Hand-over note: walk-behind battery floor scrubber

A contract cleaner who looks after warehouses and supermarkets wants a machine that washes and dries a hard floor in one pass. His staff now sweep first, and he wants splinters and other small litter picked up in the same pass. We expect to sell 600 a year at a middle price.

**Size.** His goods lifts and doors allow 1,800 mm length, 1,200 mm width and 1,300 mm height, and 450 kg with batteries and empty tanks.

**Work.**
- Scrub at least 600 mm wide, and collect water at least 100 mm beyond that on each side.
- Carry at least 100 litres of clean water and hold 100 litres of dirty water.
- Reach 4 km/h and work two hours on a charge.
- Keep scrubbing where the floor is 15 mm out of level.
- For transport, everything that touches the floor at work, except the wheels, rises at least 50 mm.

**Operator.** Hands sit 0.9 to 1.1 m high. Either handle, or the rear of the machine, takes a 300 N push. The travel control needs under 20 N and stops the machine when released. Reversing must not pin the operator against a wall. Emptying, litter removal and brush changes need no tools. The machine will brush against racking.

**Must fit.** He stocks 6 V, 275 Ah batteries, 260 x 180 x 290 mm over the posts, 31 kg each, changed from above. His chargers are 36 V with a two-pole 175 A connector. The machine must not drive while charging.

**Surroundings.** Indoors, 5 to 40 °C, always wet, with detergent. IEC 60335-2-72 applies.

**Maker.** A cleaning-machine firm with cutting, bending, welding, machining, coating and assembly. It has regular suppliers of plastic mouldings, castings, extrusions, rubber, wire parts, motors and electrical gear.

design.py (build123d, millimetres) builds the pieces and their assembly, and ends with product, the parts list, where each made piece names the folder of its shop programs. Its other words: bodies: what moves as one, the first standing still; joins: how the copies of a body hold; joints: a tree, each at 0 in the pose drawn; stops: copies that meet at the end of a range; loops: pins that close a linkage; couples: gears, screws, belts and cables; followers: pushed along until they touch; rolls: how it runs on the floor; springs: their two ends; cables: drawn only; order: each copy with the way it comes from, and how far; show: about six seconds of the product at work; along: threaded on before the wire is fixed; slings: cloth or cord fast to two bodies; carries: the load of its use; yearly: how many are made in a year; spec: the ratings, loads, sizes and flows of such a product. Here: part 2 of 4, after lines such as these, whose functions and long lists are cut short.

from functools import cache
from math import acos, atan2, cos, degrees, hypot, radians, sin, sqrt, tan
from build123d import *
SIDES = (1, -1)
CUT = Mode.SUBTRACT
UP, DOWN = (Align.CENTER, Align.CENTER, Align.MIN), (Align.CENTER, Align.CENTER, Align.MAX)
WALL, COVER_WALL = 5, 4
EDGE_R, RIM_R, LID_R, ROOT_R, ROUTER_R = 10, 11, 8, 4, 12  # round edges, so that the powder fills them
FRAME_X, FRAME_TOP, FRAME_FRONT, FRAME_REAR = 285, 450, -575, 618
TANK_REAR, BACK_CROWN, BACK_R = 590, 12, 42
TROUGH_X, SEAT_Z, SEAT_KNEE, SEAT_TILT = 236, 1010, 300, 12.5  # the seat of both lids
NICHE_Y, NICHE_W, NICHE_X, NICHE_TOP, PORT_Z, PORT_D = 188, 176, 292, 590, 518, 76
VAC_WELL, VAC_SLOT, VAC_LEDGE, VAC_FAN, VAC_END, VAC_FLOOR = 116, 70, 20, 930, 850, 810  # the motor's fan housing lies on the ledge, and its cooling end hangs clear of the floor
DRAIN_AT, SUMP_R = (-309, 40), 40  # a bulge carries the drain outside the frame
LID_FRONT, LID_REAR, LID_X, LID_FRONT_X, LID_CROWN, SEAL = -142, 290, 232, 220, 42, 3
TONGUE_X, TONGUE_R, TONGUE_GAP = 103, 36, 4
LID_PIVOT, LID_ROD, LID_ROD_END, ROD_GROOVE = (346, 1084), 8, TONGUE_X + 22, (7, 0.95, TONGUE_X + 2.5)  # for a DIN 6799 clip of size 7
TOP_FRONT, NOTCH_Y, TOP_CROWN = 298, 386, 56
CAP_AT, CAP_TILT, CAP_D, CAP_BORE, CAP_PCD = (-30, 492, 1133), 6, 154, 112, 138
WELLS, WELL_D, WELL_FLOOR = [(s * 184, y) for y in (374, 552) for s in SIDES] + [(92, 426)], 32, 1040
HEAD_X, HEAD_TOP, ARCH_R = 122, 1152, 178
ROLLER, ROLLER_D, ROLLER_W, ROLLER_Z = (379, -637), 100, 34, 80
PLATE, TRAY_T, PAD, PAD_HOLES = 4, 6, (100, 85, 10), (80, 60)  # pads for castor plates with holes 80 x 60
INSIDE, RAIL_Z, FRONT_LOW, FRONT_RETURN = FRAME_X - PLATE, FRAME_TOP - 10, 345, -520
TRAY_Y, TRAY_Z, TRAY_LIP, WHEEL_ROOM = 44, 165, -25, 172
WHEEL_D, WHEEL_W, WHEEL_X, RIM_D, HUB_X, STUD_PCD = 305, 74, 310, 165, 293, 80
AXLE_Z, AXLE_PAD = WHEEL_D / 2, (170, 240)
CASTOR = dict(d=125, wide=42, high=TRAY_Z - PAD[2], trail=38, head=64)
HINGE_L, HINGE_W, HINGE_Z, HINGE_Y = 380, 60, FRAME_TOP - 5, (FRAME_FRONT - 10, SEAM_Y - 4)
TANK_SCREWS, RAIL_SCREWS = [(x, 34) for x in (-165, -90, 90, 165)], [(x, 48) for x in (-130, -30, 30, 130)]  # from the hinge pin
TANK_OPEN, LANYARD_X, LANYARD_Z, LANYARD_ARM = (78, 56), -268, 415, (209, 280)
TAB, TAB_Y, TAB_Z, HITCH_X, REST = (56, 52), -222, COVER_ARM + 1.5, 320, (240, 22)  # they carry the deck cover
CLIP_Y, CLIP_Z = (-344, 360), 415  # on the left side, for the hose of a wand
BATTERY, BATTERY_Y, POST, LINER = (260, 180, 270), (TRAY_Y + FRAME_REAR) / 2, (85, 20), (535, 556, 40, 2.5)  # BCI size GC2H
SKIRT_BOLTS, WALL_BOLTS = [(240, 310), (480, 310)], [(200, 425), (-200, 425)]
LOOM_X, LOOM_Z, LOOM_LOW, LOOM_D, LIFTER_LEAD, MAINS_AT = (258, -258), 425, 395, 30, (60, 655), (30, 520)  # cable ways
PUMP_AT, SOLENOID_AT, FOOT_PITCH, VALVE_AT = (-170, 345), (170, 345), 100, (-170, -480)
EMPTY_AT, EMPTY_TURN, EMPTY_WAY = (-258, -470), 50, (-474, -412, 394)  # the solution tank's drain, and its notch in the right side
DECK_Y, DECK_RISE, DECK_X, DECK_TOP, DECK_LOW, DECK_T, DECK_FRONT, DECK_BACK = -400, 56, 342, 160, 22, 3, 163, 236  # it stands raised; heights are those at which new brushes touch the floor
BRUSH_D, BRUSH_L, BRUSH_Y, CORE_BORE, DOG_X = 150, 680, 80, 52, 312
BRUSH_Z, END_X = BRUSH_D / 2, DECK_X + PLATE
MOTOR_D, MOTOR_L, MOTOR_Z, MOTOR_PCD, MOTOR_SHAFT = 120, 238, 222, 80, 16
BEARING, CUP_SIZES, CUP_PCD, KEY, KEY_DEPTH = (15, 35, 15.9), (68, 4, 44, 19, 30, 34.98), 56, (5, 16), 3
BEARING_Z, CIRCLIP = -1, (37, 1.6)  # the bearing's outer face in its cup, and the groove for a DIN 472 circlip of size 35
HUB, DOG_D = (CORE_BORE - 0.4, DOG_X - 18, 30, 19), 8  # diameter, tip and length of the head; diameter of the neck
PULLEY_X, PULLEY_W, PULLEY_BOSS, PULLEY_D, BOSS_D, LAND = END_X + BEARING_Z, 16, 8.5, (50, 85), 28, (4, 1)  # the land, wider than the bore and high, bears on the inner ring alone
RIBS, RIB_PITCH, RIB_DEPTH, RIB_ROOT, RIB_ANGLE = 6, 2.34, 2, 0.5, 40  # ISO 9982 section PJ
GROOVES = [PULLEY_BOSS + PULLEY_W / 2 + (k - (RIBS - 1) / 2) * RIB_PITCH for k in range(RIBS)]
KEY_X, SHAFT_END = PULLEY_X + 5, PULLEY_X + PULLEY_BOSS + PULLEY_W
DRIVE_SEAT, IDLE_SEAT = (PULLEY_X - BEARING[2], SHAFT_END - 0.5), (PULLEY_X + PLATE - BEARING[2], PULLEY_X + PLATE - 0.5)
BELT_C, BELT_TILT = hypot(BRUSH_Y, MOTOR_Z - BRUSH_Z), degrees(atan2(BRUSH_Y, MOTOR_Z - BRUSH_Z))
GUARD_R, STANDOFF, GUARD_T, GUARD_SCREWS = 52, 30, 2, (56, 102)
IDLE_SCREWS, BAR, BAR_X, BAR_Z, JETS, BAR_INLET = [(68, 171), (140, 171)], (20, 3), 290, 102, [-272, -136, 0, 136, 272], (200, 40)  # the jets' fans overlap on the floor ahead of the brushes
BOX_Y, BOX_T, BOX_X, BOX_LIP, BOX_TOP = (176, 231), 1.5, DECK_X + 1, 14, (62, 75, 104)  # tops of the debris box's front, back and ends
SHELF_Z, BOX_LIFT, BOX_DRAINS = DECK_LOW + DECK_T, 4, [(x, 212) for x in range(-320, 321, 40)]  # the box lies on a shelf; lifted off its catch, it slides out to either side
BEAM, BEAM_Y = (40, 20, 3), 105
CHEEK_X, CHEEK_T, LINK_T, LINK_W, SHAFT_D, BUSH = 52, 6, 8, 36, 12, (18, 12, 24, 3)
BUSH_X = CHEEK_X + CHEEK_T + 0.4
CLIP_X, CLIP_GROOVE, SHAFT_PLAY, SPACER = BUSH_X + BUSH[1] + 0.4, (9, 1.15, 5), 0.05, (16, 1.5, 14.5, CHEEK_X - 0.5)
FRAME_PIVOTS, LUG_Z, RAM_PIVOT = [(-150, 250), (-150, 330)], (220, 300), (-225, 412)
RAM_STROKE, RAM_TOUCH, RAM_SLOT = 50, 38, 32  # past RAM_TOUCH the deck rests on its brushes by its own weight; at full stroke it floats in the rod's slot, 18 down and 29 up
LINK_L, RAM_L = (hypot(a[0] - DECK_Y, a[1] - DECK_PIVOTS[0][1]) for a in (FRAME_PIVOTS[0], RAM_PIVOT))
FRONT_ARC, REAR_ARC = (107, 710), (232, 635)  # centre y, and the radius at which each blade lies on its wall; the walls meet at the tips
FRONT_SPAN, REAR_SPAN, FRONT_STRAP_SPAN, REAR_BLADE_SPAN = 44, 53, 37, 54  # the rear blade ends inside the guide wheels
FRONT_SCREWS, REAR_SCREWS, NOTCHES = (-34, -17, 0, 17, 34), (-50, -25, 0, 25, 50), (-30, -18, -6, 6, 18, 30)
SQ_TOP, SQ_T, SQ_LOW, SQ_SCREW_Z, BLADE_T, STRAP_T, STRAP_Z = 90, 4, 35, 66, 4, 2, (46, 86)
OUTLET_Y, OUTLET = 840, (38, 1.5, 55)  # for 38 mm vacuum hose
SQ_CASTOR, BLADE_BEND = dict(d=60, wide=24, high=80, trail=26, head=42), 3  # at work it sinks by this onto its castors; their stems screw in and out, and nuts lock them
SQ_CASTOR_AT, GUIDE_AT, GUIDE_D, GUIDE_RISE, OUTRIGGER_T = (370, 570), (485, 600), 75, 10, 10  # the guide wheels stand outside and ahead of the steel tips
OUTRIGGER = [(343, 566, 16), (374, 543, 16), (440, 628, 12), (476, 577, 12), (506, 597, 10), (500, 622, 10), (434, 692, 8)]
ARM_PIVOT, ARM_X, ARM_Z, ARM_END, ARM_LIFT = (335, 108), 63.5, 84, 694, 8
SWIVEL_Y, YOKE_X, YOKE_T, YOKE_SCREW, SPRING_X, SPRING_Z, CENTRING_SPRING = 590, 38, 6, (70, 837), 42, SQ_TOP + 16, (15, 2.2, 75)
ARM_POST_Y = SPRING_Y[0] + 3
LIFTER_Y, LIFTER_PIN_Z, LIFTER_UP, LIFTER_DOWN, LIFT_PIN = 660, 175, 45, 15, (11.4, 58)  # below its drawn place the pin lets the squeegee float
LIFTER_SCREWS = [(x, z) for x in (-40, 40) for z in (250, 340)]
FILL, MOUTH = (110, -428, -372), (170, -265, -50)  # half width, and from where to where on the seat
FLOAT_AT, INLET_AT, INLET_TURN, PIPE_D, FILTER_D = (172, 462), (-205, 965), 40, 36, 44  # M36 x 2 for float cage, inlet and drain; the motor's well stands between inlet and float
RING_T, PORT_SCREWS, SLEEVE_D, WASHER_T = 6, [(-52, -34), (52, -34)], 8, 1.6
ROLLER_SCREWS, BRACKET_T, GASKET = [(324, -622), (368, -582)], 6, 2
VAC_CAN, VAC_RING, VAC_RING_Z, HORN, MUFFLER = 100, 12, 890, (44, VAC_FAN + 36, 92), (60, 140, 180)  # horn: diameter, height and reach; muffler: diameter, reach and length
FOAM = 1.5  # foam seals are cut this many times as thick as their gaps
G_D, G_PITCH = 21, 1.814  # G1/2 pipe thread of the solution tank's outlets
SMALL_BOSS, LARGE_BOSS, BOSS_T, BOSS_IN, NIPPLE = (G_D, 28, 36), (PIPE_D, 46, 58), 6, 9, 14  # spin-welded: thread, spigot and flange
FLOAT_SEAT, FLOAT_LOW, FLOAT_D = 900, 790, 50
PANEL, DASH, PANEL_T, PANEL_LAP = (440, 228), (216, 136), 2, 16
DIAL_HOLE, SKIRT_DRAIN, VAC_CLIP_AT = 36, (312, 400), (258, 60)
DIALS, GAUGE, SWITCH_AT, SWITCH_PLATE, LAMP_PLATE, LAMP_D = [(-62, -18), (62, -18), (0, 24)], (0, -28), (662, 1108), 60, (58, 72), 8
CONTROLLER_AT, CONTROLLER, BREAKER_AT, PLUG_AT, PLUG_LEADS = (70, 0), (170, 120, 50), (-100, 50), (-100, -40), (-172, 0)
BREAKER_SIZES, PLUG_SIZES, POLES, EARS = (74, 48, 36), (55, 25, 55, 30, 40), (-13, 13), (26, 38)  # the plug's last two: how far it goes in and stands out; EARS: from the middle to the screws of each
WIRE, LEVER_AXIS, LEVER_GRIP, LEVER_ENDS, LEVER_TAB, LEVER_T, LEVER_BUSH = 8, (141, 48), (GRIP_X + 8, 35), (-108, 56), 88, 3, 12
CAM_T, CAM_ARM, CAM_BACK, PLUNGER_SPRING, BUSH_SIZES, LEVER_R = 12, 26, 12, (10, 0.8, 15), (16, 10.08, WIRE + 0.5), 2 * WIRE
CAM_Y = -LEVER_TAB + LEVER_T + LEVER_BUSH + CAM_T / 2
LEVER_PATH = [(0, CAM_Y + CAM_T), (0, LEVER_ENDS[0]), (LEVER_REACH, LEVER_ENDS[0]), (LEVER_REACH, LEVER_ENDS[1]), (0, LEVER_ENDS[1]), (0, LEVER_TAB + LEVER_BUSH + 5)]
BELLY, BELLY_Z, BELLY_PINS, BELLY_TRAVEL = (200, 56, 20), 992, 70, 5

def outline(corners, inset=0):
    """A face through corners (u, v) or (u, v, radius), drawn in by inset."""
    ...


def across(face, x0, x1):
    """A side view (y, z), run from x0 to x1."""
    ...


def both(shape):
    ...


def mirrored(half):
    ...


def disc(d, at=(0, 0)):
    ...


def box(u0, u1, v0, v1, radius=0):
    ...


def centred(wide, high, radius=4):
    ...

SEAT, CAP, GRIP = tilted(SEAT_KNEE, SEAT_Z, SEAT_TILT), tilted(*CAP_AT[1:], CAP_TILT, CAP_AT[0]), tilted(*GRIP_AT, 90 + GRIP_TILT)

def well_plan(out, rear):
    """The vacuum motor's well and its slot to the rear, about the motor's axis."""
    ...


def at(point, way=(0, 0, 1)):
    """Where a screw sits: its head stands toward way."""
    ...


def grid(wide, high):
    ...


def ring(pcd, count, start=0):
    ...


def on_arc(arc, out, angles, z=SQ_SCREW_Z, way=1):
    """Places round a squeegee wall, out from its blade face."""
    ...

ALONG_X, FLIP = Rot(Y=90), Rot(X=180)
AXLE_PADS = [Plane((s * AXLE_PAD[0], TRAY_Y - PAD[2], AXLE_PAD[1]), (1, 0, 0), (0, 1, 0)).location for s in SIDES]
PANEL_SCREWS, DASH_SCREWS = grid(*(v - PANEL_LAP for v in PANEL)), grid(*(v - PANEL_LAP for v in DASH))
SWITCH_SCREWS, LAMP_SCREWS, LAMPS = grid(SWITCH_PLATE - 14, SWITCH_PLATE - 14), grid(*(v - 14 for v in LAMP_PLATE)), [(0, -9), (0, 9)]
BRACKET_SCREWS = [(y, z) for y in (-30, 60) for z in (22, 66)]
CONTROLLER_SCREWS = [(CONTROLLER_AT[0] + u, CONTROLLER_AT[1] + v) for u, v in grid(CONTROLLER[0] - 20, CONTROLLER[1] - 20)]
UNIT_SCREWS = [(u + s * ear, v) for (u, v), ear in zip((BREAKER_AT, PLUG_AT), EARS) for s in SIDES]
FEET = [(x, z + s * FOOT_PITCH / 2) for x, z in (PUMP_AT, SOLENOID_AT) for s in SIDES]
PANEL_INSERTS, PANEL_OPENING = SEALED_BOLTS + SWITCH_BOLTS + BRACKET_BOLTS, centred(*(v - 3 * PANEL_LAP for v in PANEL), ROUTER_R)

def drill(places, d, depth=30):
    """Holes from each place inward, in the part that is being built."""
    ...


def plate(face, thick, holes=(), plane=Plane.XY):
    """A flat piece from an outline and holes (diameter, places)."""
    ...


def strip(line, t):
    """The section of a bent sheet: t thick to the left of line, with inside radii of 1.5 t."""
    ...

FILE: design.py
def frame_side(s):
    side = outline([(FRONT_RETURN, FRAME_TOP), (FRONT_RETURN, FRONT_LOW), (-320, FRONT_LOW, 30), (-255, 250, 20), (0, 250), (0, TRAY_Z), (FRAME_REAR - 6, TRAY_Z, 10), (FRAME_REAR - 6, FRAME_TOP)])
    if s < 0:  # ways for the hinge pin, the recovery tank's drain boss and the solution tank's drain
        side -= [box(y0, y1, z, FRAME_TOP + 9, 3) for y0, y1, z in ((HINGE_Y[1] - 5, HINGE_Y[1] + 5, RAIL_Z), (DRAIN_AT[1] - 22, DRAIN_AT[1] + 22, RAIL_Z), EMPTY_WAY)]
    holes = (5, [(y, CLIP_Z) for y in CLIP_Y]) if s > 0 else (6.6, [(y + arm, LANYARD_Z) for y, arm in zip(HINGE_Y, LANYARD_ARM)])
    return plate(side - disc(2 * WHEEL_ROOM, (0, AXLE_Z)), PLATE, [(6.6, SKIRT_BOLTS), holes], Plane.YZ.offset(-PLATE / 2))


def make_left_side():
    return frame_side(1)


def make_right_side():
    return frame_side(-1)


def make_frame_front():
    with BuildPart() as front:
        extrude(Plane.XY.offset(FRONT_LOW) * strip([(-FRAME_X, FRONT_RETURN), (-FRAME_X, FRAME_FRONT), (FRAME_X, FRAME_FRONT), (FRAME_X, FRONT_RETURN)], PLATE), FRAME_TOP - FRONT_LOW, dir=(0, 0, 1))
        with Locations((0, FRAME_FRONT, RAIL_Z)):
            Box(HINGE_L + 6, 20, 20, align=UP, mode=CUT)
    return front.part


def make_hinge_rail():
    return plate(box(14 - FRAME_X, FRAME_X - 14, FRAME_FRONT + PLATE, HINGE_Y[0] + HINGE_W + 4), TRAY_T, [(6, [(x, HINGE_Y[0] + y) for x, y in RAIL_SCREWS])])


def make_battery_tray():
    with BuildPart() as tray:
        add(across(strip([(TRAY_LIP, RAIL_Z - TRAY_T), (TRAY_Y, RAIL_Z - TRAY_T), (TRAY_Y, TRAY_Z), (FRAME_REAR, TRAY_Z), (FRAME_REAR, FRAME_TOP)], TRAY_T), -INSIDE, INSIDE))
        add(both(across(box(0, WHEEL_ROOM, 0, AXLE_Z + WHEEL_ROOM), WHEEL_X - WHEEL_W / 2 - 5, FRAME_X)), mode=CUT)
        drill([Pos(x, HINGE_Y[1] + y, RAIL_Z) for x, y in RAIL_SCREWS], 6, TRAY_T)
        drill([at((x, TRAY_Y, z), (0, -1, 0)) for x, z in FEET], 5)
        drill([at((x, TRAY_Y, LOOM_LOW), (0, -1, 0)) for x in LOOM_X], LOOM_D)
        for d, spots in ((6.6, WALL_BOLTS), (6, LIFTER_SCREWS), (LOOM_D, [(x, LOOM_Z) for x in LOOM_X])):
            drill([at((x, FRAME_REAR, z), (0, 1, 0)) for x, z in spots], d)
    return tray.part


def make_pad():
    return plate(centred(*PAD[:2]), PAD[2], [(8, grid(*PAD_HOLES))])


def make_lift_cheek():
    """Its back carries the floor of the solution tank."""
    y, z, top = *FRAME_PIVOTS[0], RAIL_Z - TRAY_T
    back = [(y + 20, top), (y, FRAME_TOP, 10), (FRONT_RETURN + 30, FRAME_TOP, 10), (FRONT_RETURN + 10, top)]
    cheek = outline([(FRAME_FRONT + PLATE, top), (FRAME_FRONT + PLATE, 386), (-270, 386, 40), (y - 24, 350, 30), (y - 24, z - 22, 20), (y + 40, z - 22, 20), (TRAY_Y, 300), (TRAY_Y, top - 10), (TRAY_Y - 10, top), *back])
    return plate(cheek, CHEEK_T, [(SHAFT_D + 0.2, [*FRAME_PIVOTS, RAM_PIVOT])], Plane.YZ.offset(-CHEEK_T / 2))


def make_arm_lug():
    y, z = ARM_PIVOT
    return plate(outline([(y - 45, TRAY_Z), (y - 18, z - 20, 14), (y + 18, z - 20, 14), (y + 45, TRAY_Z)]), CHEEK_T, [(SHAFT_D + 0.2, [ARM_PIVOT])], Plane.YZ.offset(-CHEEK_T / 2))


def make_cover_tab():
    return plate(outline([(0, -TAB[1] / 2), (TAB[0], -TAB[1] / 2, 12), (TAB[0], TAB[1] / 2, 12), (0, TAB[1] / 2)]), PLATE, [(13, [(HITCH_X - FRAME_X, 0)])])


def make_cover_rest():
    return plate(outline(mirrored([(REST[0] / 2, 0), (REST[0] / 2, -REST[1], 8)])), PLATE)


def make_roller_bracket():
    x, y = ROLLER
    return plate(outline([(*p, 6) for p in ((x + 14, y - 14), (x + 14, y + 12), (379, -571), (360, -571), (352, -600), (314, -612), (314, -632), (x - 12, y - 14))]), BRACKET_T, [(8, [ROLLER]), (6.6, ROLLER_SCREWS)], Plane.XY.offset(-BRACKET_T / 2))


def make_link():
    return plate(box(-LINK_W / 2, LINK_L + LINK_W / 2, -LINK_W / 2, LINK_W / 2, LINK_W / 2 - 2), LINK_T, [(BUSH[0], [(0, 0), (LINK_L, 0)])], Plane.YZ.offset(-LINK_T / 2))


def make_deck_housing():
    shelf = [(BOX_Y[0], DECK_LOW + BOX_LIP), (BOX_Y[0] + BOX_LIP, DECK_LOW), (DECK_BACK, DECK_LOW)]
    with BuildPart() as housing:
        add(across(strip([*shelf, (DECK_BACK, DECK_TOP), (42 - DECK_FRONT, DECK_TOP), (-DECK_FRONT, DECK_TOP - 42), (-DECK_FRONT, DECK_LOW)], DECK_T), -DECK_X, DECK_X))
        drill([Pos(*spot, SHELF_Z) for spot in BOX_DRAINS], 12, DECK_T)
    return housing.part

def around(centre, spots):
    """Holes round an axle of the deck, as its end plate sees them."""
    return [(centre[0] + v, centre[1] - u) for u, v in spots]

def make_deck_end():
    top, gap = MOTOR_Z + GUARD_R + 3, BRUSH_D / 2 + 3
    end = outline([(-172, DECK_LOW, 4), (-172, 130, 10), (-122, 186, 10), (-78, 186, 20), (-44, top, 46), (56, top, 50), (56, 186, 4), (172, 186, 14), (172, DECK_LOW)])
    end -= box(BRUSH_Y - gap, BRUSH_Y + gap, -100, BRUSH_Z + gap, gap - 2)
    guard = [(u * sin(radians(BELT_TILT)) - BRUSH_Y, BRUSH_Z + u * cos(radians(BELT_TILT))) for u in GUARD_SCREWS]
    holes = [(CUP_SIZES[2] + 0.2, [(-BRUSH_Y, BRUSH_Z)]), (30, [(0, MOTOR_Z)]), (6.6, around((0, MOTOR_Z), ring(MOTOR_PCD, 4))), (4, around((-BRUSH_Y, BRUSH_Z), ring(CUP_PCD, 3)) + guard), (6.6, IDLE_SCREWS)]
    return plate(end, PLATE, holes, Plane.YZ.offset(DECK_X))


def make_idle_plate():
    door = outline([(-2, DECK_LOW, 6), (-2, 95, 20), (48, 186, 10), (172, 186, 14), (172, DECK_LOW, 6)])
    return plate(door, PLATE, [(CUP_SIZES[2] + 0.2, [(BRUSH_Y, BRUSH_Z)]), (4, around((BRUSH_Y, BRUSH_Z), ring(CUP_PCD, 3))), (6.6, IDLE_SCREWS)], Plane.YZ.offset(END_X))


def make_deck_lug():
    top = LUG_Z[1] + 20
    return plate(outline([(-85, DECK_TOP), (85, DECK_TOP), (18, top, 18), (-18, top, 18)]), CHEEK_T, [(SHAFT_D + 0.2, [(0, z) for z in LUG_Z])], Plane.YZ.offset(-CHEEK_T / 2))


def make_debris_box():
    (front, back), lip = BOX_Y, BOX_LIP + DECK_T
    with BuildPart() as bin:
        add(across(strip([(front, BOX_TOP[0]), (front, SHELF_Z + lip), (front + lip, SHELF_Z), (back, SHELF_Z), (back, BOX_TOP[1])], BOX_T), -BOX_X, BOX_X))
        drill([Pos(*spot, SHELF_Z + BOX_T) for spot in BOX_DRAINS], 4, BOX_T)
    return bin.part


def make_box_end():
    """A finger hole, and a catch that hangs over the end of the shelf."""
    (front, back), lip = BOX_Y, BOX_LIP + DECK_T
    catch = [(front + lip + 3, DECK_LOW, 1), (back - 6, DECK_LOW, 1), (back, SHELF_Z + 3)]
    return plate(outline([(front, SHELF_Z + lip), *catch, (back, BOX_TOP[2], 8), (front, BOX_TOP[2], 8)]), BOX_T, [(25, [((front + back) / 2, BOX_TOP[2] - 20)])], Plane.YZ.offset(-BOX_T / 2))


def make_chute_end():
    return plate(box(BOX_Y[0] - 3, DECK_BACK, BOX_TOP[2] + BOX_LIFT + 2, DECK_TOP, 6), DECK_T, plane=Plane.YZ.offset(-DECK_T / 2))


def cross_tube(wide, high, wall, end):
    """A rectangular tube across the deck."""
    with BuildPart() as bar:
        with BuildSketch(Plane.YZ):
            RectangleRounded(wide, high, wall + 1)
            RectangleRounded(wide - 2 * wall, high - 2 * wall, 1, mode=CUT)
        extrude(amount=end, both=True)
    return bar.part


def make_deck_beam():
    return cross_tube(*BEAM, DECK_X)


def make_spray_bar():
    with BuildPart() as bar:
        add(cross_tube(BAR[0], *BAR, BAR_X))
        drill([at((x, 0, -BAR[0] / 2), (0, 0, -1)) for x in JETS], 6, BAR[1] + 1)
        drill([Pos(BAR_INLET[0], 0, BAR[0] / 2)], 10, BAR[1] + 1)
    return bar.part


def make_bar_cap():
    return plate(centred(BAR[0] - 2, BAR[0] - 2, BAR[1]), BAR[1])


def curved(arc, out, thick, span, z, screws, d, notches=()):
    """A strip rolled to a squeegee arc, lying from out to out + thick of its blade face."""
    with BuildPart() as band:
        with BuildSketch(Plane((0, arc[0], 0), (sin(radians(span)), cos(radians(span)), 0), (cos(radians(span)), -sin(radians(span)), 0))):
            add(box(arc[1] + out, arc[1] + out + thick, *z))
        revolve(axis=Axis((0, arc[0], 0), (0, 0, 1)), revolution_arc=2 * span)
        drill(on_arc(arc, out + thick, screws), d, thick + 1)
        for a in notches:
            with Locations(Pos(0, arc[0]) * Rot(Z=a) * Pos(0, arc[1])):
                Box(8, 30, 20, mode=CUT)
    return band.part


def make_front_wall():
    return curved(FRONT_ARC, 0, SQ_T, FRONT_SPAN, (SQ_LOW, SQ_TOP - SQ_T), FRONT_SCREWS, 4)


def make_rear_wall():
    return curved(REAR_ARC, -SQ_T, SQ_T, REAR_SPAN, (SQ_LOW, SQ_TOP - SQ_T), REAR_SCREWS, 4)


def make_front_blade():
    return curved(FRONT_ARC, -BLADE_T, BLADE_T, FRONT_SPAN, (0, STRAP_Z[1]), FRONT_SCREWS, 5, NOTCHES)


def make_rear_blade():
    return curved(REAR_ARC, 0, BLADE_T, REAR_BLADE_SPAN, (0, STRAP_Z[1]), REAR_SCREWS, 5)


def make_front_strap():
    return curved(FRONT_ARC, -BLADE_T - STRAP_T, STRAP_T, FRONT_STRAP_SPAN, STRAP_Z, FRONT_SCREWS, 5)


def make_rear_strap():
    return curved(REAR_ARC, BLADE_T, STRAP_T, REAR_SPAN, STRAP_Z, REAR_SCREWS, 5)


def make_squeegee_top():
    with BuildSketch() as crescent:
        with BuildLine():
            arcs = [CenterArc((0, y), r, 90 - span, 2 * span) for (y, r), span in ((FRONT_ARC, FRONT_SPAN), (REAR_ARC, REAR_SPAN))]
            for end in (0, 1):
                Line(arcs[0] @ end, arcs[1] @ end)
        make_face()
    holes = [(OUTLET[0] - 2 * OUTLET[1], [(0, OUTLET_Y)]), (9, [(s * YOKE_SCREW[0], YOKE_SCREW[1]) for s in SIDES])]
    return plate(crescent.sketch, SQ_T, holes)


def make_outrigger():
    return plate(outline(OUTRIGGER), OUTRIGGER_T, [(10, [SQ_CASTOR_AT]), (8, [GUIDE_AT])], Plane.XY.offset(-OUTRIGGER_T / 2))


def make_yoke():
    x, y = YOKE_SCREW
    slot = [(x + 4.5, y + 18, 3), (x + 4.5, y - 4.5, 4), (x - 4.5, y - 4.5, 4), (x - 4.5, y + 18, 3)]
    yoke = outline(mirrored([(20, SWIVEL_Y - 32, 20), (SPRING_X + 10, SWIVEL_Y - 12, 8), (SPRING_X + 10, SWIVEL_Y + 14, 8), (YOKE_X, SWIVEL_Y + 36, 20), (YOKE_X, y - 90, 40), (x + 22, y - 25, 15), (x + 22, y + 18, 10),
                             *slot, (24, y + 18, 4), (24, OUTLET_Y - 26, 20)]))
    return plate(yoke, YOKE_T, [(10.3, [(0, SWIVEL_Y)]), (6, [(s * SPRING_X, SWIVEL_Y) for s in SIDES])])


def make_squeegee_arm():
    y, z = ARM_PIVOT
    top = LIFTER_PIN_Z + 21
    with BuildPart() as arm:
        extrude(Plane.XZ.offset(-ARM_END) * strip([(-ARM_X, top), (-ARM_X, ARM_Z), (ARM_X, ARM_Z), (ARM_X, top)], PLATE), ARM_END - y + 22, dir=(0, -1, 0))
        add(across(outline([(0, z + 18), (y + 40, z + 18), (LIFTER_Y - 22, z + 10, 6), (LIFTER_Y - 18, top + 1), (0, top + 1)]), -80, 80), mode=CUT)
        add(across(box(LIFTER_Y - 9, LIFTER_Y + 20, LIFTER_PIN_Z - 72, LIFTER_PIN_Z + SHAFT_D / 2, 3), -80, 80), mode=CUT)  # the squeegee floats in this window
        drill([at((ARM_X, y, z), (1, 0, 0))], SHAFT_D + 0.2, 2 * ARM_X)
        drill([Pos(0, SWIVEL_Y, ARM_Z + PLATE)], 8)
        drill([Pos(s * SPRING_X, ARM_POST_Y, ARM_Z + PLATE) for s in SIDES], 6.6)
    return arm.part


def make_rear_panel():
    window = Pos(*PLUG_AT) * centred(PLUG_SIZES[0] + 3, PLUG_SIZES[1] + 3, 2)
    return plate(centred(*PANEL, 8) - window, PANEL_T, [(5.5, PANEL_SCREWS + CONTROLLER_SCREWS + UNIT_SCREWS), (22.3, [BREAKER_AT]), (LOOM_D, [PLUG_LEADS])])


def make_dashboard():
    return plate(centred(*DASH, 8), PANEL_T, [(5.5, DASH_SCREWS), (22.3, [*DIALS, GAUGE])])


def make_switch_plate():
    return plate(centred(SWITCH_PLATE, SWITCH_PLATE), PANEL_T, [(5.5, SWITCH_SCREWS), (22.3, [(0, 0)])])


def make_lamp_plate():
    return plate(centred(*LAMP_PLATE), PANEL_T, [(5.5, LAMP_SCREWS), (LAMP_D + 0.3, LAMPS)])


def lever_bracket(s):
    x, z = LEVER_AXIS
    with BuildPart() as bracket:
        extrude(Plane.XY.offset(z - 38) * strip([(x + 14, LEVER_TAB), (HEAD_X, LEVER_TAB), (HEAD_X, -LEVER_TAB), (x + 14, -LEVER_TAB)], LEVER_T), 70, dir=(0, 0, 1))
        drill([at((x, LEVER_TAB, z), (0, 1, 0))], 10, 2 * LEVER_TAB)
        drill([at((HEAD_X + LEVER_T, *spot), (1, 0, 0)) for spot in BRACKET_SCREWS], 5.5)
        drill([at((HEAD_X + LEVER_T, CAM_Y, z - CAM_ARM), (1, 0, 0))], 12.3)
    return bracket.part if s > 0 else bracket.part.mirror(Plane.YZ)


def make_left_bracket():
    return lever_bracket(1)


def make_right_bracket():
    return lever_bracket(-1)


def make_lever_cam():
    foot, face = HEAD_X + LEVER_T - LEVER_AXIS[0], HEAD_X + LEVER_T + 3 + PLUNGER_SPRING[2] - LEVER_AXIS[0]
    with BuildPart() as cam:
        with BuildSketch(Plane.XZ):
            add(outline([(CAM_BACK, 28, 3), (foot, 28), (foot, 20), (-9, 14, 3), (-9, -9, 4), (face, -15, 3), (face, -CAM_ARM - 8, 1), (CAM_BACK, -CAM_ARM - 8, 3)]))
            Circle(WIRE / 2 + 0.05, mode=CUT)
        extrude(amount=CAM_T / 2, both=True)
        drill([at((CAM_BACK, 0, 0), (1, 0, 0))], 5, CAM_BACK)
    return cam.part


def make_travel_lever():
    with BuildPart() as lever:
        with BuildLine() as path:
            FilletPolyline(*LEVER_PATH, radius=LEVER_R)
        with BuildSketch(Plane(path.line @ 0, z_dir=(0, 1, 0))):
            Circle(WIRE / 2)
        sweep()
    return lever.part


def make_belly_bar():
    wide, high, deep = BELLY
    with BuildPart() as bar:
        add(across(strip([(high / 2, BELLY_TRAVEL), (high / 2, deep), (-high / 2, deep), (-high / 2, BELLY_TRAVEL)], PANEL_T), -wide / 2, wide / 2))
        drill([Pos(s * BELLY_PINS, 0, deep) for s in SIDES], 9, PANEL_T)
    return bar.part


def make_top_gasket():
    holes = [(7, WELLS), (LARGE_BOSS[2] + 4, [FLOAT_AT]), (FILTER_D + 4, [CAP_AT[:2]])]
    return plate(box(12 - LID_X, LID_X - 12, WELLS[0][1] - 16, TANK_REAR - 12, 10) - box(-TONGUE_X - 18, TONGUE_X + 18, 300, NOTCH_Y + 12, 10), FOAM * SEAL, holes)


def make_motor_ring():
    """It parts the motor's cooling air: fresh below, spent above."""
    return plate(well_plan(1, TANK_REAR - CAP_AT[1] - EDGE_R), VAC_RING, [(VAC_CAN - 4, [(0, 0)])])


def make_panel_gasket():
    return plate(centred(*PANEL, 8) - PANEL_OPENING, FOAM * GASKET, [(5.5, PANEL_SCREWS)])


def make_dash_gasket():
    return plate(centred(*DASH, 8), FOAM * GASKET, [(5.5, DASH_SCREWS), (DIAL_HOLE, [*DIALS, GAUGE])])


def make_lamp_gasket():
    return plate(centred(*LAMP_PLATE), FOAM * GASKET, [(5.5, LAMP_SCREWS), (DIAL_HOLE, [(0, 0)])])


def make_cap_gasket():
    return plate(disc(CAP_D - 4), FOAM * GASKET, [(CAP_BORE, [(0, 0)]), (6, ring(CAP_PCD, 6))])


# ---- Turned and sawn pieces, about z
def turned(profile):
    """A round piece from its half section (diameter, z)."""
    with BuildPart() as piece:
        with BuildSketch(Plane.XZ):
            add(outline([(d / 2, *rest) for d, *rest in profile]))
        revolve(axis=Axis.Z)
    return piece.part


def tube(d, bore, z0, z1):
    return turned([(bore, z0), (d, z0), (d, z1), (bore, z1)])


def shaft(clip, tip=CLIP_GROOVE[2]):
    """Hardened and ground; grooved for DIN 6799 clips of size 9."""
    d, (root, wide, _) = SHAFT_D - SHAFT_PLAY, CLIP_GROOVE
    half = [(d, clip), (root, clip), (root, clip + wide), (d, clip + wide), (d, clip + tip - 1), (d - 2, clip + tip), (0, clip + tip)]
    return turned(half + [(d, -z) for d, z in half[::-1]])


def make_link_shaft():
    return shaft(CLIP_X)


def make_ram_pin():
    return shaft(BUSH_X)


def make_lift_pin():
    return shaft(*LIFT_PIN)


def make_spacer():
    return tube(SPACER[0], SPACER[0] - 2 * SPACER[1], *SPACER[2:])


def make_lid_rod():
    root, wide, z = ROD_GROOVE
    return turned([(0, -LID_X), (LID_ROD, -LID_X), (LID_ROD, z), (root, z), (root, z + wide), (LID_ROD, z + wide), (LID_ROD, LID_ROD_END - 1), (LID_ROD - 2, LID_ROD_END), (0, LID_ROD_END)])


def make_outlet():
    return tube(OUTLET[0], OUTLET[0] - 2 * OUTLET[1], 0, OUTLET[2])


def make_lever_bush():
    d, shank, bore = BUSH_SIZES
    return turned([(bore, -LEVER_T), (shank, -LEVER_T), (shank, 0), (d, 0), (d, LEVER_BUSH), (bore, LEVER_BUSH)])


def make_bearing_cup():
    """Seat N7 for a double-row bearing 3202, which bears the overhung belt."""
    (flange, thick, spigot, long, bore, seat), floor, lip = CUP_SIZES, BEARING_Z - BEARING[2], BEARING_Z + CIRCLIP[1]
    with BuildPart() as cup:
        add(turned([(seat, thick), (flange - 1, thick), (flange, thick - 0.5), (flange, 0), (spigot, 0), (spigot, 0.5 - long), (spigot - 1, -long), (bore, -long), (bore, floor), (seat, floor),
                    (seat, BEARING_Z), (CIRCLIP[0], BEARING_Z), (CIRCLIP[0], lip), (seat, lip)]))
        drill([Pos(*spot, thick) for spot in ring(CUP_PCD, 3)], 4.5, thick)
    return cup.part


def keyway(d, z):
    """The room of an ISO 773 key 5 x 5 in a shaft of d."""
    return plate(box(-KEY[0] / 2, KEY[0] / 2, z, z + KEY[1], KEY[0] / 2 - 0.01), KEY[0], plane=Plane.YZ.offset(d / 2 - KEY_DEPTH))


def hub(shoulder, end):
    d, tip, long, neck = HUB
    with BuildPart() as hub:
        add(turned([(0, tip), (d - 6, tip), (d, tip + 3), (d, tip + long), (neck, tip + long), (neck, shoulder), (BEARING[0], shoulder), (BEARING[0], end - 0.5), (BEARING[0] - 1, end),
                    (6, end), (6, end - 13), (5, end - 13), (5, end - 16), (0, end - 17.5)]))
        drill([at((CORE_BORE / 2, 0, DOG_X), (1, 0, 0))], DOG_D, CORE_BORE + 1)
    return hub.part


def make_drive_hub():
    with BuildPart() as drive:
        add(hub(*DRIVE_SEAT))
        add(keyway(BEARING[0], KEY_X), mode=CUT)
    return drive.part


def make_idle_hub():
    return hub(*IDLE_SEAT)


def pulley(d, bore):
    flank_w, root, top = RIB_DEPTH * tan(radians(RIB_ANGLE / 2)), RIB_ROOT / 2, PULLEY_BOSS + PULLEY_W
    grooves = [point for z in GROOVES for point in ((d, z - root - flank_w), (d - 2 * RIB_DEPTH, z - root), (d - 2 * RIB_DEPTH, z + root), (d, z + root + flank_w))]
    with BuildPart() as wheel:
        add(turned([(bore, 0), (bore + LAND[0], 0), (bore + LAND[0], LAND[1]), (BOSS_D, LAND[1]), (BOSS_D, PULLEY_BOSS), (d, PULLEY_BOSS), *grooves, (d, top), (bore, top)]))
        Box(bore / 2 + 2.3, KEY[0], top, align=(Align.MIN, Align.CENTER, Align.MIN), mode=CUT)
    return wheel.part


def make_motor_pulley():
    return pulley(PULLEY_D[0], MOTOR_SHAFT)


def make_brush_pulley():
    return pulley(PULLEY_D[1], BEARING[0])


def coil(outer, wire, fitted):
    return tube(outer, outer - 2 * wire, 0, fitted)


def make_plunger_spring():
    return coil(*PLUNGER_SPRING)


def make_centring_spring():
    return coil(*CENTRING_SPRING)


# ---- Bought parts, to their outer sizes
def hexagon(flats, z0, z1):
    with BuildPart() as bar:
        with BuildSketch(Plane.XY.offset(z0)):
            RegularPolygon(flats / 2, 6, major_radius=False)
        extrude(amount=z1 - z0)
    return bar.part


def block(x0, x1, y0, y1, z0, z1, radius=0):
    return plate(box(x0, x1, y0, y1, radius), z1 - z0, plane=Plane.XY.offset(z0))


def rod(d, a, b):
    return Solid.make_cylinder(d / 2, (Vector(b) - Vector(a)).length, Plane(a, z_dir=Vector(b) - Vector(a)))

def unit(*solids, less=()):
    with BuildPart() as part:
        for solid in solids:
            add(solid)
        for room in less:
            add(room, mode=CUT)
    return part.part

def make_screw(d, length):
    """ISO 7380."""
    head, high = {4: (7.6, 2.2), 5: (9.5, 2.75), 6: (10.5, 3.3)}[d]
    return unit(turned([(0, -length), (d, -length), (d, 0), (head, 0), (head, 0.3 * high), (0.55 * head, high), (0, high)]), less=[hexagon(0.62 * d, 0.4 * high, 5)])


def make_bolt(length):
    return unit(hexagon(13, 0, 5.3), tube(8, 0, -length, 0))


def make_nut(d, flats, high):
    return unit(hexagon(flats, 0, high), less=[tube(d, 0, 0, high)])


def make_dome_nut():
    return unit(hexagon(18, 0, 9.6), turned([(0, 0), (17, 0), (17, 24, 8), (0, 24)]), less=[tube(12, 0, 0, 14.4)])


def make_wing_screw(d, length):
    """DIN 316."""
    wings = plate(outline(mirrored([(0.7 * d, d / 2), (2.7 * d, 1.3 * d, d / 2), (2.2 * d, 2.7 * d, d / 2), (d / 2, 1.2 * d)])), d / 2, plane=Plane.XZ.offset(-d / 4))
    return unit(turned([(0, -length), (d, -length), (d, 0), (2 * d, 0), (1.6 * d, 1.25 * d), (0, 1.25 * d)]), wings)


def make_shoulder_screw(d, length, thread, tip):
    """ISO 7379; the shoulder seats at z = 0."""
    return unit(turned([(0, -tip), (thread, -tip), (thread, 0), (d, 0), (d, length), (1.6 * d, length), (1.6 * d, length + 0.7 * d), (0, length + 0.7 * d)]), less=[hexagon(d / 2, length + 3, 99)])


def make_insert(d, hole, long):
    return turned([(0, -long), (hole + 0.08, -long), (hole + 0.08, 0), (d, 0), (d, 2 - long), (0, 2 - long)])


def make_boss(thread, spigot, flange):
    return turned([(thread, -BOSS_IN), (spigot, -BOSS_IN), (spigot, 0), (flange, 0), (flange, BOSS_T), (thread, BOSS_T)])


def make_clip(groove=9, outer=18.5, thick=1.1):
    return unit(tube(outer, groove, 0, thick), less=[block(-0.42 * groove, 0.42 * groove, 0, 10, 0, 2)])


def bearing_ring(d, track):
    wide, out = BEARING[2], 0.05 if d > track else -0.05
    return turned([(d, 0), (track + out, 0), (track + out, 4 - out / 2), (track + 4 + out, 4 - out / 2), (track + 4 + out, wide - 4 + out / 2), (track + out, wide - 4 + out / 2), (track + out, wide), (d, wide)])


def make_circlip():
    return unit(tube(CIRCLIP[0], CIRCLIP[0] - 6.8, 0, 1.5), less=[block(-4, 4, 0, 20, 0, 2)])


def make_standoff():
    return unit(hexagon(7, 0, STANDOFF), tube(4, 0, -6, 0), less=[tube(4, 0, STANDOFF - 10, STANDOFF)])


def make_post(tip, high):
    """A spring's hook lies under its head."""
    return turned([(0, -tip), (6, -tip), (6, 0), (10, 0), (10, 2), (6, 2), (6, high + 8), (9, high + 8), (9, high + 10), (0, high + 10)])


def make_hose_clamp(barb, hose):
    return tube(hose + 2, barb, 0, 9)


def make_bush():
    return turned([(SHAFT_D, 0), (BUSH[2], 0), (BUSH[2], BUSH[3]), (BUSH[0], BUSH[3]), (BUSH[0], BUSH[1]), (SHAFT_D, BUSH[1])])


def make_roller(d, wide, rise=0):
    return turned([(10.2, 0.3), (24, 0.3), (24, rise + 1), (d, rise + 1, 4), (d, rise + wide + 1, 4), (24, rise + wide + 1), (24, rise + 29.7), (10.2, rise + 29.7)])


def make_tyre():
    a, b = WHEEL_X - WHEEL_W / 2, WHEEL_X + WHEEL_W / 2
    return turned([(RIM_D, a + 6), (RIM_D + 30, a, 30), (WHEEL_D, a, 36), (WHEEL_D, b, 36), (RIM_D + 30, b, 30), (RIM_D, b - 6)])


def make_rim():
    a, b = WHEEL_X - WHEEL_W / 2 + 6, WHEEL_X + WHEEL_W / 2 - 6
    dish = turned([(RIM_D, a), (RIM_D, b), (RIM_D - 6, b), (RIM_D - 22, HUB_X + 4, 8), (45, HUB_X + 4), (45, HUB_X), (RIM_D - 16, HUB_X), (RIM_D - 6, a)])
    return unit(dish, less=[Pos(*p) * tube(13, 0, 0, 400) for p in ring(STUD_PCD, 3)])


def make_wheel_hub():
    hub = turned([(0, 180), (25, 180), (25, 264), (44, 264), (44, HUB_X - 9), (110, HUB_X - 9), (110, HUB_X), (44, HUB_X), (44, HUB_X + 22, 8), (0, HUB_X + 22)])
    return unit(hub, *[Pos(*p) * tube(12, 0, HUB_X, HUB_X + 17) for p in ring(STUD_PCD, 3)])


def make_transaxle():
    motor, (x, z), y = (-85, AXLE_Z - 12), AXLE_PAD, TRAY_Y - PAD[2]
    feet = [foot for half in (block(x - 50, x + 50, y - 8, y, AXLE_Z, z + 42), block(x - 25, x + 25, 0, y - 4, AXLE_Z - 8, AXLE_Z + 30)) for foot in both(half)]
    holes = [pad * Pos(*p) * tube(9, 0, -9, 1) for pad in AXLE_PADS for p in grid(*PAD_HOLES)]
    return unit(rod(44, (-263, 0, AXLE_Z), (263, 0, AXLE_Z)), rod(96, (-55, 0, AXLE_Z), (55, 0, AXLE_Z)), block(-40, 50, -135, 0, AXLE_Z - 55, AXLE_Z + 38, 10),
                rod(104, (45, *motor), (235, *motor)), *feet, less=holes + both(rod(25.2, (179, 0, AXLE_Z), (270, 0, AXLE_Z))))


def castor_race(head):
    return turned([(0, 0), (head, 0), (head, -6), (12, -6), (12, -10.4), (18, -10.4), (18, -12), (0, -12)])


def make_castor_plate():
    return unit(castor_race(CASTOR["head"]), plate(centred(*PAD[:2], 8), 3, [(9, grid(*PAD_HOLES))], Plane.XY.offset(-3)))


def make_castor_stem():
    return unit(castor_race(SQ_CASTOR["head"]), hexagon(17, 0, 3), tube(10, 0, 0, 30))


def make_castor_fork(d, wide, high, trail, head):
    axle, x = (trail, d / 2 - high), wide / 2 + 1
    leg = outline([(-0.36 * head, -8), (0.36 * head, -8), (trail + 0.13 * d, axle[1] - 0.1 * d, 0.09 * d), (trail - 0.12 * d, axle[1] - 0.1 * d, 0.09 * d)])
    return unit(tube(head, 12.2, -10.2, -6.2), *both(across(leg, x, x + 3)), rod(10, (-x - 7, *axle), (x + 7, *axle)))


def make_castor_wheel(d, wide, high, trail, head):
    half = [(10.2, wide / 2 + 0.7), (20, wide / 2 + 0.7), (24, wide / 4), (0.66 * d, wide / 4), (0.72 * d, wide / 2), (d, wide / 2, wide / 5)]
    return Pos(0, trail, d / 2 - high) * ALONG_X * turned(half + [(u, -z, *r) for u, z, *r in half[::-1]])


def hinge_leaf(z, first, bore, screws):
    """One leaf of a shut continuous hinge, its pin along x."""
    step = HINGE_L / 9
    knuckles = [rod(10, (k * step - HINGE_L / 2 + 0.2, 0, 0), ((k + 1) * step - HINGE_L / 2 - 0.2, 0, 0)) for k in range(first, 9, 2)]
    gaps = [block(k * step - HINGE_L / 2 - 0.2, (k + 1) * step - HINGE_L / 2 + 0.2, -6, 5.4, -6, 6) for k in range(1 - first, 9, 2)]
    return unit(block(-HINGE_L / 2, HINGE_L / 2, 0, HINGE_W, z, z + 2), *knuckles, less=[*gaps, rod(bore, (-HINGE_L, 0, 0), (HINGE_L, 0, 0)), *[Pos(*p) * tube(6.6, 0, -6, 6) for p in screws]])


def make_frame_leaf():
    return hinge_leaf(-5, 0, 5, RAIL_SCREWS)


def make_tank_leaf():
    return hinge_leaf(3, 1, 5.2, TANK_SCREWS)


def make_lanyard():
    top, wall = (LANYARD_X, FRAME_TOP - 1.6), (1.6 - INSIDE, LANYARD_Z)
    with BuildPart() as rope:
        with BuildLine() as path:
            FilletPolyline(*[(x, y, z) for (x, z), y in ((top, 5), (top, 134), (wall, 134), (wall, 5))], radius=16)
        with BuildSketch(Plane(path.line @ 0, z_dir=(0, 1, 0))):
            Circle(1.5)
        sweep()
        add([Pos(LANYARD_X, 0, FRAME_TOP) * tube(14, 6.6, -2, 0), Pos(-INSIDE, 0, LANYARD_Z) * ALONG_X * tube(14, 6, 0, 9)])
    return rope.part


def make_hitch_pin():
    return turned([(0, -50), (9, -50), (12, -46), (12, 0), (16, 0), (16, 3), (22, 4), (22, 7), (0, 7)])


def make_hose_clip(d):
    return unit(Pos(Z=d / 2 + 6) * Rot(X=90) * tube(d + 5, d, -8, 8), block(-9, 9, -8, 8, 0, 6), less=[block(-0.39 * d, 0.39 * d, -9, 9, d / 2 + 12, 99), tube(5.5, 0, 0, 9), tube(11, 0, 3, 9)])


def make_cuff(d):
    return unit(tube(d, 0, -30, 16), tube(d + 6, 0, 16, 26))


def make_battery():
    return unit(block(-BATTERY[0] / 2, BATTERY[0] / 2, -BATTERY[1] / 2, BATTERY[1] / 2, 0, BATTERY[2], 10),
                *[Pos(s * POST[0], s * 50, BATTERY[2]) * tube(17, 0, 0, POST[1]) for s in SIDES], *[Pos(x, 0, BATTERY[2]) * tube(30, 0, 0, 10) for x in (-60, 0, 60)])


def make_battery_fuse():
    """It clamps round the set's plus post, and the lead leaves at its far end."""
    return unit(tube(30, 17, 4, 20), block(-86, -12, -16, 16, 4, 36, 4))


def make_ram_body():
    return unit(rod(28, (-14, 0, 0), (14, 0, 0)), block(-14, 14, -14, 14, 0, 20), block(-26, 26, -72, 26, 18, 63, 24), tube(38, 0, 60, RAM_L - RAM_SLOT - 18), Pos(Y=-46) * tube(42, 0, 60, 150),
                less=[rod(SHAFT_D + 0.2, (-20, 0, 0), (20, 0, 0)), tube(24.3, 0, 65, 300)])


def make_ram_rod():
    eye, slot = (across(box(-r, r, RAM_L - RAM_SLOT - r, RAM_L + r, r - 0.01), -14, 14) for r in (14, SHAFT_D / 2 + 0.1))
    return unit(tube(24, 0, 65, RAM_L - RAM_SLOT), eye, less=[slot])


def make_lifter_body():
    low, wall = LIFTER_PIN_Z + LIFTER_UP + 18, FRAME_REAR - LIFTER_Y
    return unit(tube(38, 0, low, 340), block(-26, 26, -26, 72, 328, 372, 24), Pos(Y=46) * tube(42, 0, 240, 330), block(-16, 16, wall, 0, 245, 345), block(-52, 52, wall, wall + 6, 238, 352),
                less=[tube(22.3, 0, 0, 345), *[rod(6.6, (x, wall, z), (x, wall + 7, z)) for x, z in LIFTER_SCREWS]])


def make_lifter_rod():
    return unit(tube(22, 0, LIFTER_PIN_Z - 12, 345 - LIFTER_UP), less=[rod(SHAFT_D + 0.2, (-20, 0, LIFTER_PIN_Z), (20, 0, LIFTER_PIN_Z))])


def make_brush_motor():
    can = turned([(0, DECK_X - MOTOR_L), (MOTOR_D, DECK_X - MOTOR_L, 8), (MOTOR_D, DECK_X), (20.2, DECK_X), (20.2, DECK_X - 12), (26, DECK_X - 12), (26, DECK_X - 20), (0, DECK_X - 20)])
    return unit(can, less=[Pos(*p) * tube(6, 0, DECK_X - 12, DECK_X) for p in ring(MOTOR_PCD, 4)])


def make_motor_shaft():
    end = SHAFT_END - 0.5
    return unit(turned([(0, DECK_X - 19.8), (25, DECK_X - 19.8), (25, DECK_X - 12.2), (20, DECK_X - 12.2), (20, PULLEY_X), (MOTOR_SHAFT, PULLEY_X), (MOTOR_SHAFT, end), (6, end), (6, end - 14), (0, end - 14)]),
                less=[keyway(MOTOR_SHAFT, KEY_X)])


def make_brush():
    """Rows of tufts on a core with two drive notches at each end."""
    with BuildPart() as brush:
        add(tube(76, CORE_BORE, -BRUSH_L / 2, BRUSH_L / 2))
        with BuildSketch():
            Circle(BRUSH_D / 2)
            Circle(36, mode=CUT)
            with PolarLocations(BRUSH_D / 2, 12, 15):
                Rectangle(70, 12, mode=CUT)
        extrude(amount=BRUSH_L / 2 - 2, both=True)
        for s in SIDES:
            with Locations((0, 0, s * (DOG_X - 5 + 20))):
                Box(70, 8.4, 40, mode=CUT)
    return brush.part


def make_belt():
    def loop(out):
        small, large = (d / 2 + out for d in PULLEY_D)
        c = (large - small) / BELT_C
        s = sqrt(1 - c * c)
        return (disc(2 * large) + disc(2 * small, (BELT_C, 0)) + outline([(large * c, -large * s), (BELT_C + small * c, -small * s), (BELT_C + small * c, small * s), (large * c, large * s)])).face()
    return plate(loop(3) - loop(0), RIBS * RIB_PITCH, plane=Plane.XY.offset(PULLEY_X + PULLEY_BOSS + (PULLEY_W - RIBS * RIB_PITCH) / 2))


def make_jet():
    return unit(hexagon(10, 0, 6), tube(6, 0, -4, 0), less=[tube(1.5, 0, -5, 7)])


def make_elbow(thread, hose, drop, long=NIPPLE):
    """A hose elbow; its thread points to -z, its barb to +y."""
    bore = min(thread, hose) - 4
    return unit(tube(thread, 0, -long, 0), tube(thread + 8, 0, 0, drop + hose / 2 + 2), rod(hose, (0, 0, drop), (0, thread / 2 + 30, drop)), less=[tube(bore, 0, -long, drop + bore / 2), rod(bore, (0, 0, drop), (0, 60, drop))])


def make_valve_body():
    """It hangs under the tank: G1/2 thread, plug, strainer bowl, 12 mm barb."""
    return unit(tube(G_D, 0, 0, NIPPLE), tube(34, 0, -46, 0), tube(44, 0, -82, -46), rod(12, (0, 0, -70), (0, 48, -70)),
                less=[tube(10, 0, -50, NIPPLE), tube(36, 0, -78, -50), rod(8, (0, 0, -70), (0, 50, -70)), rod(22.1, (-11, 0, -24), (11, 0, -24)), rod(8.2, (0, 0, -24), (20, 0, -24))])


def make_valve_plug():
    return unit(rod(22, (-10.9, 0, -24), (10.9, 0, -24)), rod(8, (0, 0, -24), (28, 0, -24)), block(25, 29, -7, 7, -70, -16), less=[tube(10, 0, -50, 0)])


def foot():
    return plate(centred(40, FOOT_PITCH + 16), 4, [(5.5, [(0, s * FOOT_PITCH / 2) for s in SIDES])])


def make_pump():
    return unit(foot(), block(-15, 15, -20, 20, 4, 20), rod(70, (-80, 0, 42), (50, 0, 42)), rod(78, (50, 0, 44), (85, 0, 44)), rod(12, (68, -62, 44), (68, 62, 44)), less=[rod(8, (68, -63, 44), (68, 63, 44))])


def make_solenoid():
    return unit(foot(), block(-18, 18, -18, 18, 4, 38, 4), tube(32, 0, 38, 78), rod(12, (-45, 0, 20), (45, 0, 20)), less=[rod(8, (-46, 0, 20), (46, 0, 20))])


def make_vacuum_motor():
    """The working air leaves by the horn. The cooling air comes in at the lower end, and leaves by the vents under the fan."""
    d, z, reach = HORN
    vents = [rod(16, (-60 * cos(a), -60 * sin(a), VAC_FAN - 14), (60 * cos(a), 60 * sin(a), VAC_FAN - 14)) for a in (radians(45), radians(135))]
    return unit(tube(VAC_CAN, 0, VAC_END, VAC_FAN), tube(146, 0, VAC_FAN, SEAT_Z), rod(d, (0, 0, z), (0, reach, z)),
                less=[tube(42, 0, z - 21, SEAT_Z), rod(d - 4, (0, 0, z), (0, reach, z)), tube(60, 0, VAC_END, VAC_FAN - 4), *vents])


def make_muffler():
    """Its rubber elbow, 3 % under size, is stretched over the horn, and it blows out beside the console's head."""
    (horn, z, mouth), (d, y, long) = HORN, MUFFLER
    return unit(rod(horn + 8, (0, mouth - 16, z), (0, y, z)), rod(d, (-d / 2, y, z), (long, y, z)), less=[rod(0.97 * horn, (0, 0, z), (0, y, z)), rod(horn + 2, (-horn / 2 - 2, y, z), (long, y, z))])


def make_float_cage():
    top = SEAT_Z + SEAL - BOSS_T
    cage = turned([(30, top + NIPPLE), (PIPE_D, top + NIPPLE), (PIPE_D, top), (44, top), (44, FLOAT_SEAT + 6), (60, FLOAT_SEAT + 6), (60, FLOAT_LOW - 4), (0, FLOAT_LOW - 4), (0, FLOAT_LOW), (54, FLOAT_LOW), (54, FLOAT_SEAT), (30, FLOAT_SEAT)])
    return unit(cage, less=[Rot(Z=a) * block(-40, 40, -9, 9, FLOAT_LOW + 4, FLOAT_SEAT - 6) for a in (0, 60, 120)])


def make_cap_ring():
    return unit(turned([(100, -14), (CAP_BORE - 1, -14), (CAP_BORE - 1, 0), (CAP_D - 4, 0), (CAP_D - 4, RING_T, 1), (100, RING_T)]), less=[Pos(*p) * tube(5.5, 0, 0, RING_T) for p in ring(CAP_PCD, 6)])


def make_cap():
    return unit(turned([(0, -12), (100, -12), (100, RING_T), (114, RING_T), (112, RING_T + 3), (0, RING_T + 4)]), less=[block(-12, 12, s * 26 - 9, s * 26 + 9, 0, 20, 5) for s in SIDES])


def make_lid_seal():
    def band(out, inner, z, thick):
        a, b = (box(-MOUTH[0] - v, MOUTH[0] + v, MOUTH[1] - v, MOUTH[2] + v, 30 + v) for v in (out, inner))
        return plate(a - b, thick, plane=Plane.XY.offset(z))
    return unit(band(14, -3, 0, FOAM * SEAL), band(0, -3, -WALL, WALL), band(1.5, -3, -WALL - 3, 3))


def make_stopper():
    return unit(turned([(0, -14), (PORT_D + 1, -14), (PORT_D + 1, 0), (PORT_D + 14, 0), (PORT_D + 14, 4), (16, 4), (16, 18), (0, 18)]), block(-24, 24, -2.5, 2.5, 12, 32))


def make_panel_unit(bored=True):
    """The body of a control for a 22.3 mm panel hole."""
    body = turned([(0, -38), (21, -38), (21, -12), (22, -12), (22, 0), (29, 0), (28, 4), (0, 4)])
    return unit(body, less=[turned([(0, -10), (12, -10), (12, -6), (8.2, -6), (8.2, 4), (0, 4)])]) if bored else unit(body, tube(18, 0, 4, 8))


def spindle(*grips):
    return unit(turned([(0, -9.8), (11.6, -9.8), (11.6, -6.2), (8, -6.2), (8, 6), (0, 6)]), *grips)


def make_knob():
    return spindle(turned([(0, 4.3), (36, 4.3), (30, 20, 2), (0, 20)]), block(-2, 2, 0, 19, 4.3, 21))


def make_plunger_switch():
    return unit(hexagon(14, 0, 3), tube(12, 0, -28, 0), less=[tube(6.2, 0, -14, 3)])


def make_controller():
    x, y, z = (v / 2 for v in CONTROLLER)
    return unit(block(-x, x, -y, y, -12, 0, 6), block(4 - x, x - 4, 4 - y, y - 4, -2 * z, -12, 6), less=[Pos(*p) * tube(5, 0, -11, 0) for p in grid(CONTROLLER[0] - 20, CONTROLLER[1] - 20)])


def ear_holes(ear):
    return [Pos(s * ear) * tube(5, 0, -10, 0) for s in SIDES]


def make_breaker():
    return unit(plate(centred(*BREAKER_SIZES[:2]), -BREAKER_SIZES[2]), tube(18, 0, 0, 8), less=ear_holes(EARS[0]))


def contacts(d):
    return [Pos(x) * tube(d, 0, -PLUG_SIZES[3] - 1, -8) for x in POLES]


def make_battery_socket():
    """Both poles of the batteries end here. It takes the machine's plug or the charger's, so the machine can't be driven off while it charges. Its sprung contacts hold the plug."""
    wide, high, deep, held, _ = PLUG_SIZES
    housing = unit(plate(centred(2 * EARS[1] + 14, high + 10), -12), plate(centred(wide + 5, high + 5), -deep), less=[*ear_holes(EARS[1]), plate(centred(wide + 0.4, high + 0.4, 2), -held)])
    return unit(housing, *contacts(10.06))


def make_battery_plug():
    wide, high, _, held, out = PLUG_SIZES
    handle = plate(box(-wide / 2, wide / 2, 10, 95, 8) - box(-19, 19, out + 12, 85, 4), 6, plane=Plane.XZ.offset(-high / 2 - 5))
    return unit(plate(centred(wide, high, 2), held + out, plane=Plane.XY.offset(-held)), handle, less=contacts(10))


def make_grommet(t):
    bore, lip = LOOM_D - 6, LOOM_D + 7
    return turned([(bore, -t - 4), (LOOM_D - 1, -t - 4), (LOOM_D + 3, -t), (LOOM_D, -t), (LOOM_D, 0), (lip, 0), (lip, 2.2), (bore, 2.2)])


# ---- Where every copy sits
def moved(places, *by):
    return [place * Pos(*by) for place in places]


def pairs(x, y, z):
    return [Pos(s * x, y, z) for s in SIDES]


def outward(x, spots):
    return [Pos(s * x, *spot) * Rot(Y=90 * s) for spot in spots for s in SIDES]


HERE = [Pos()]
HINGES = [Pos(0, y, HINGE_Z) for y in HINGE_Y]

LINK_X, CAP_SEAT, WEB = BUSH_X + BUSH[3] + LINK_T / 2, [CAP.location * Pos(Z=GASKET)], ARM_Z + PLATE
LEVER_TURN = degrees(atan2(LEVER_AXIS[1] - LEVER_GRIP[1], LEVER_GRIP[0] - LEVER_AXIS[0]))
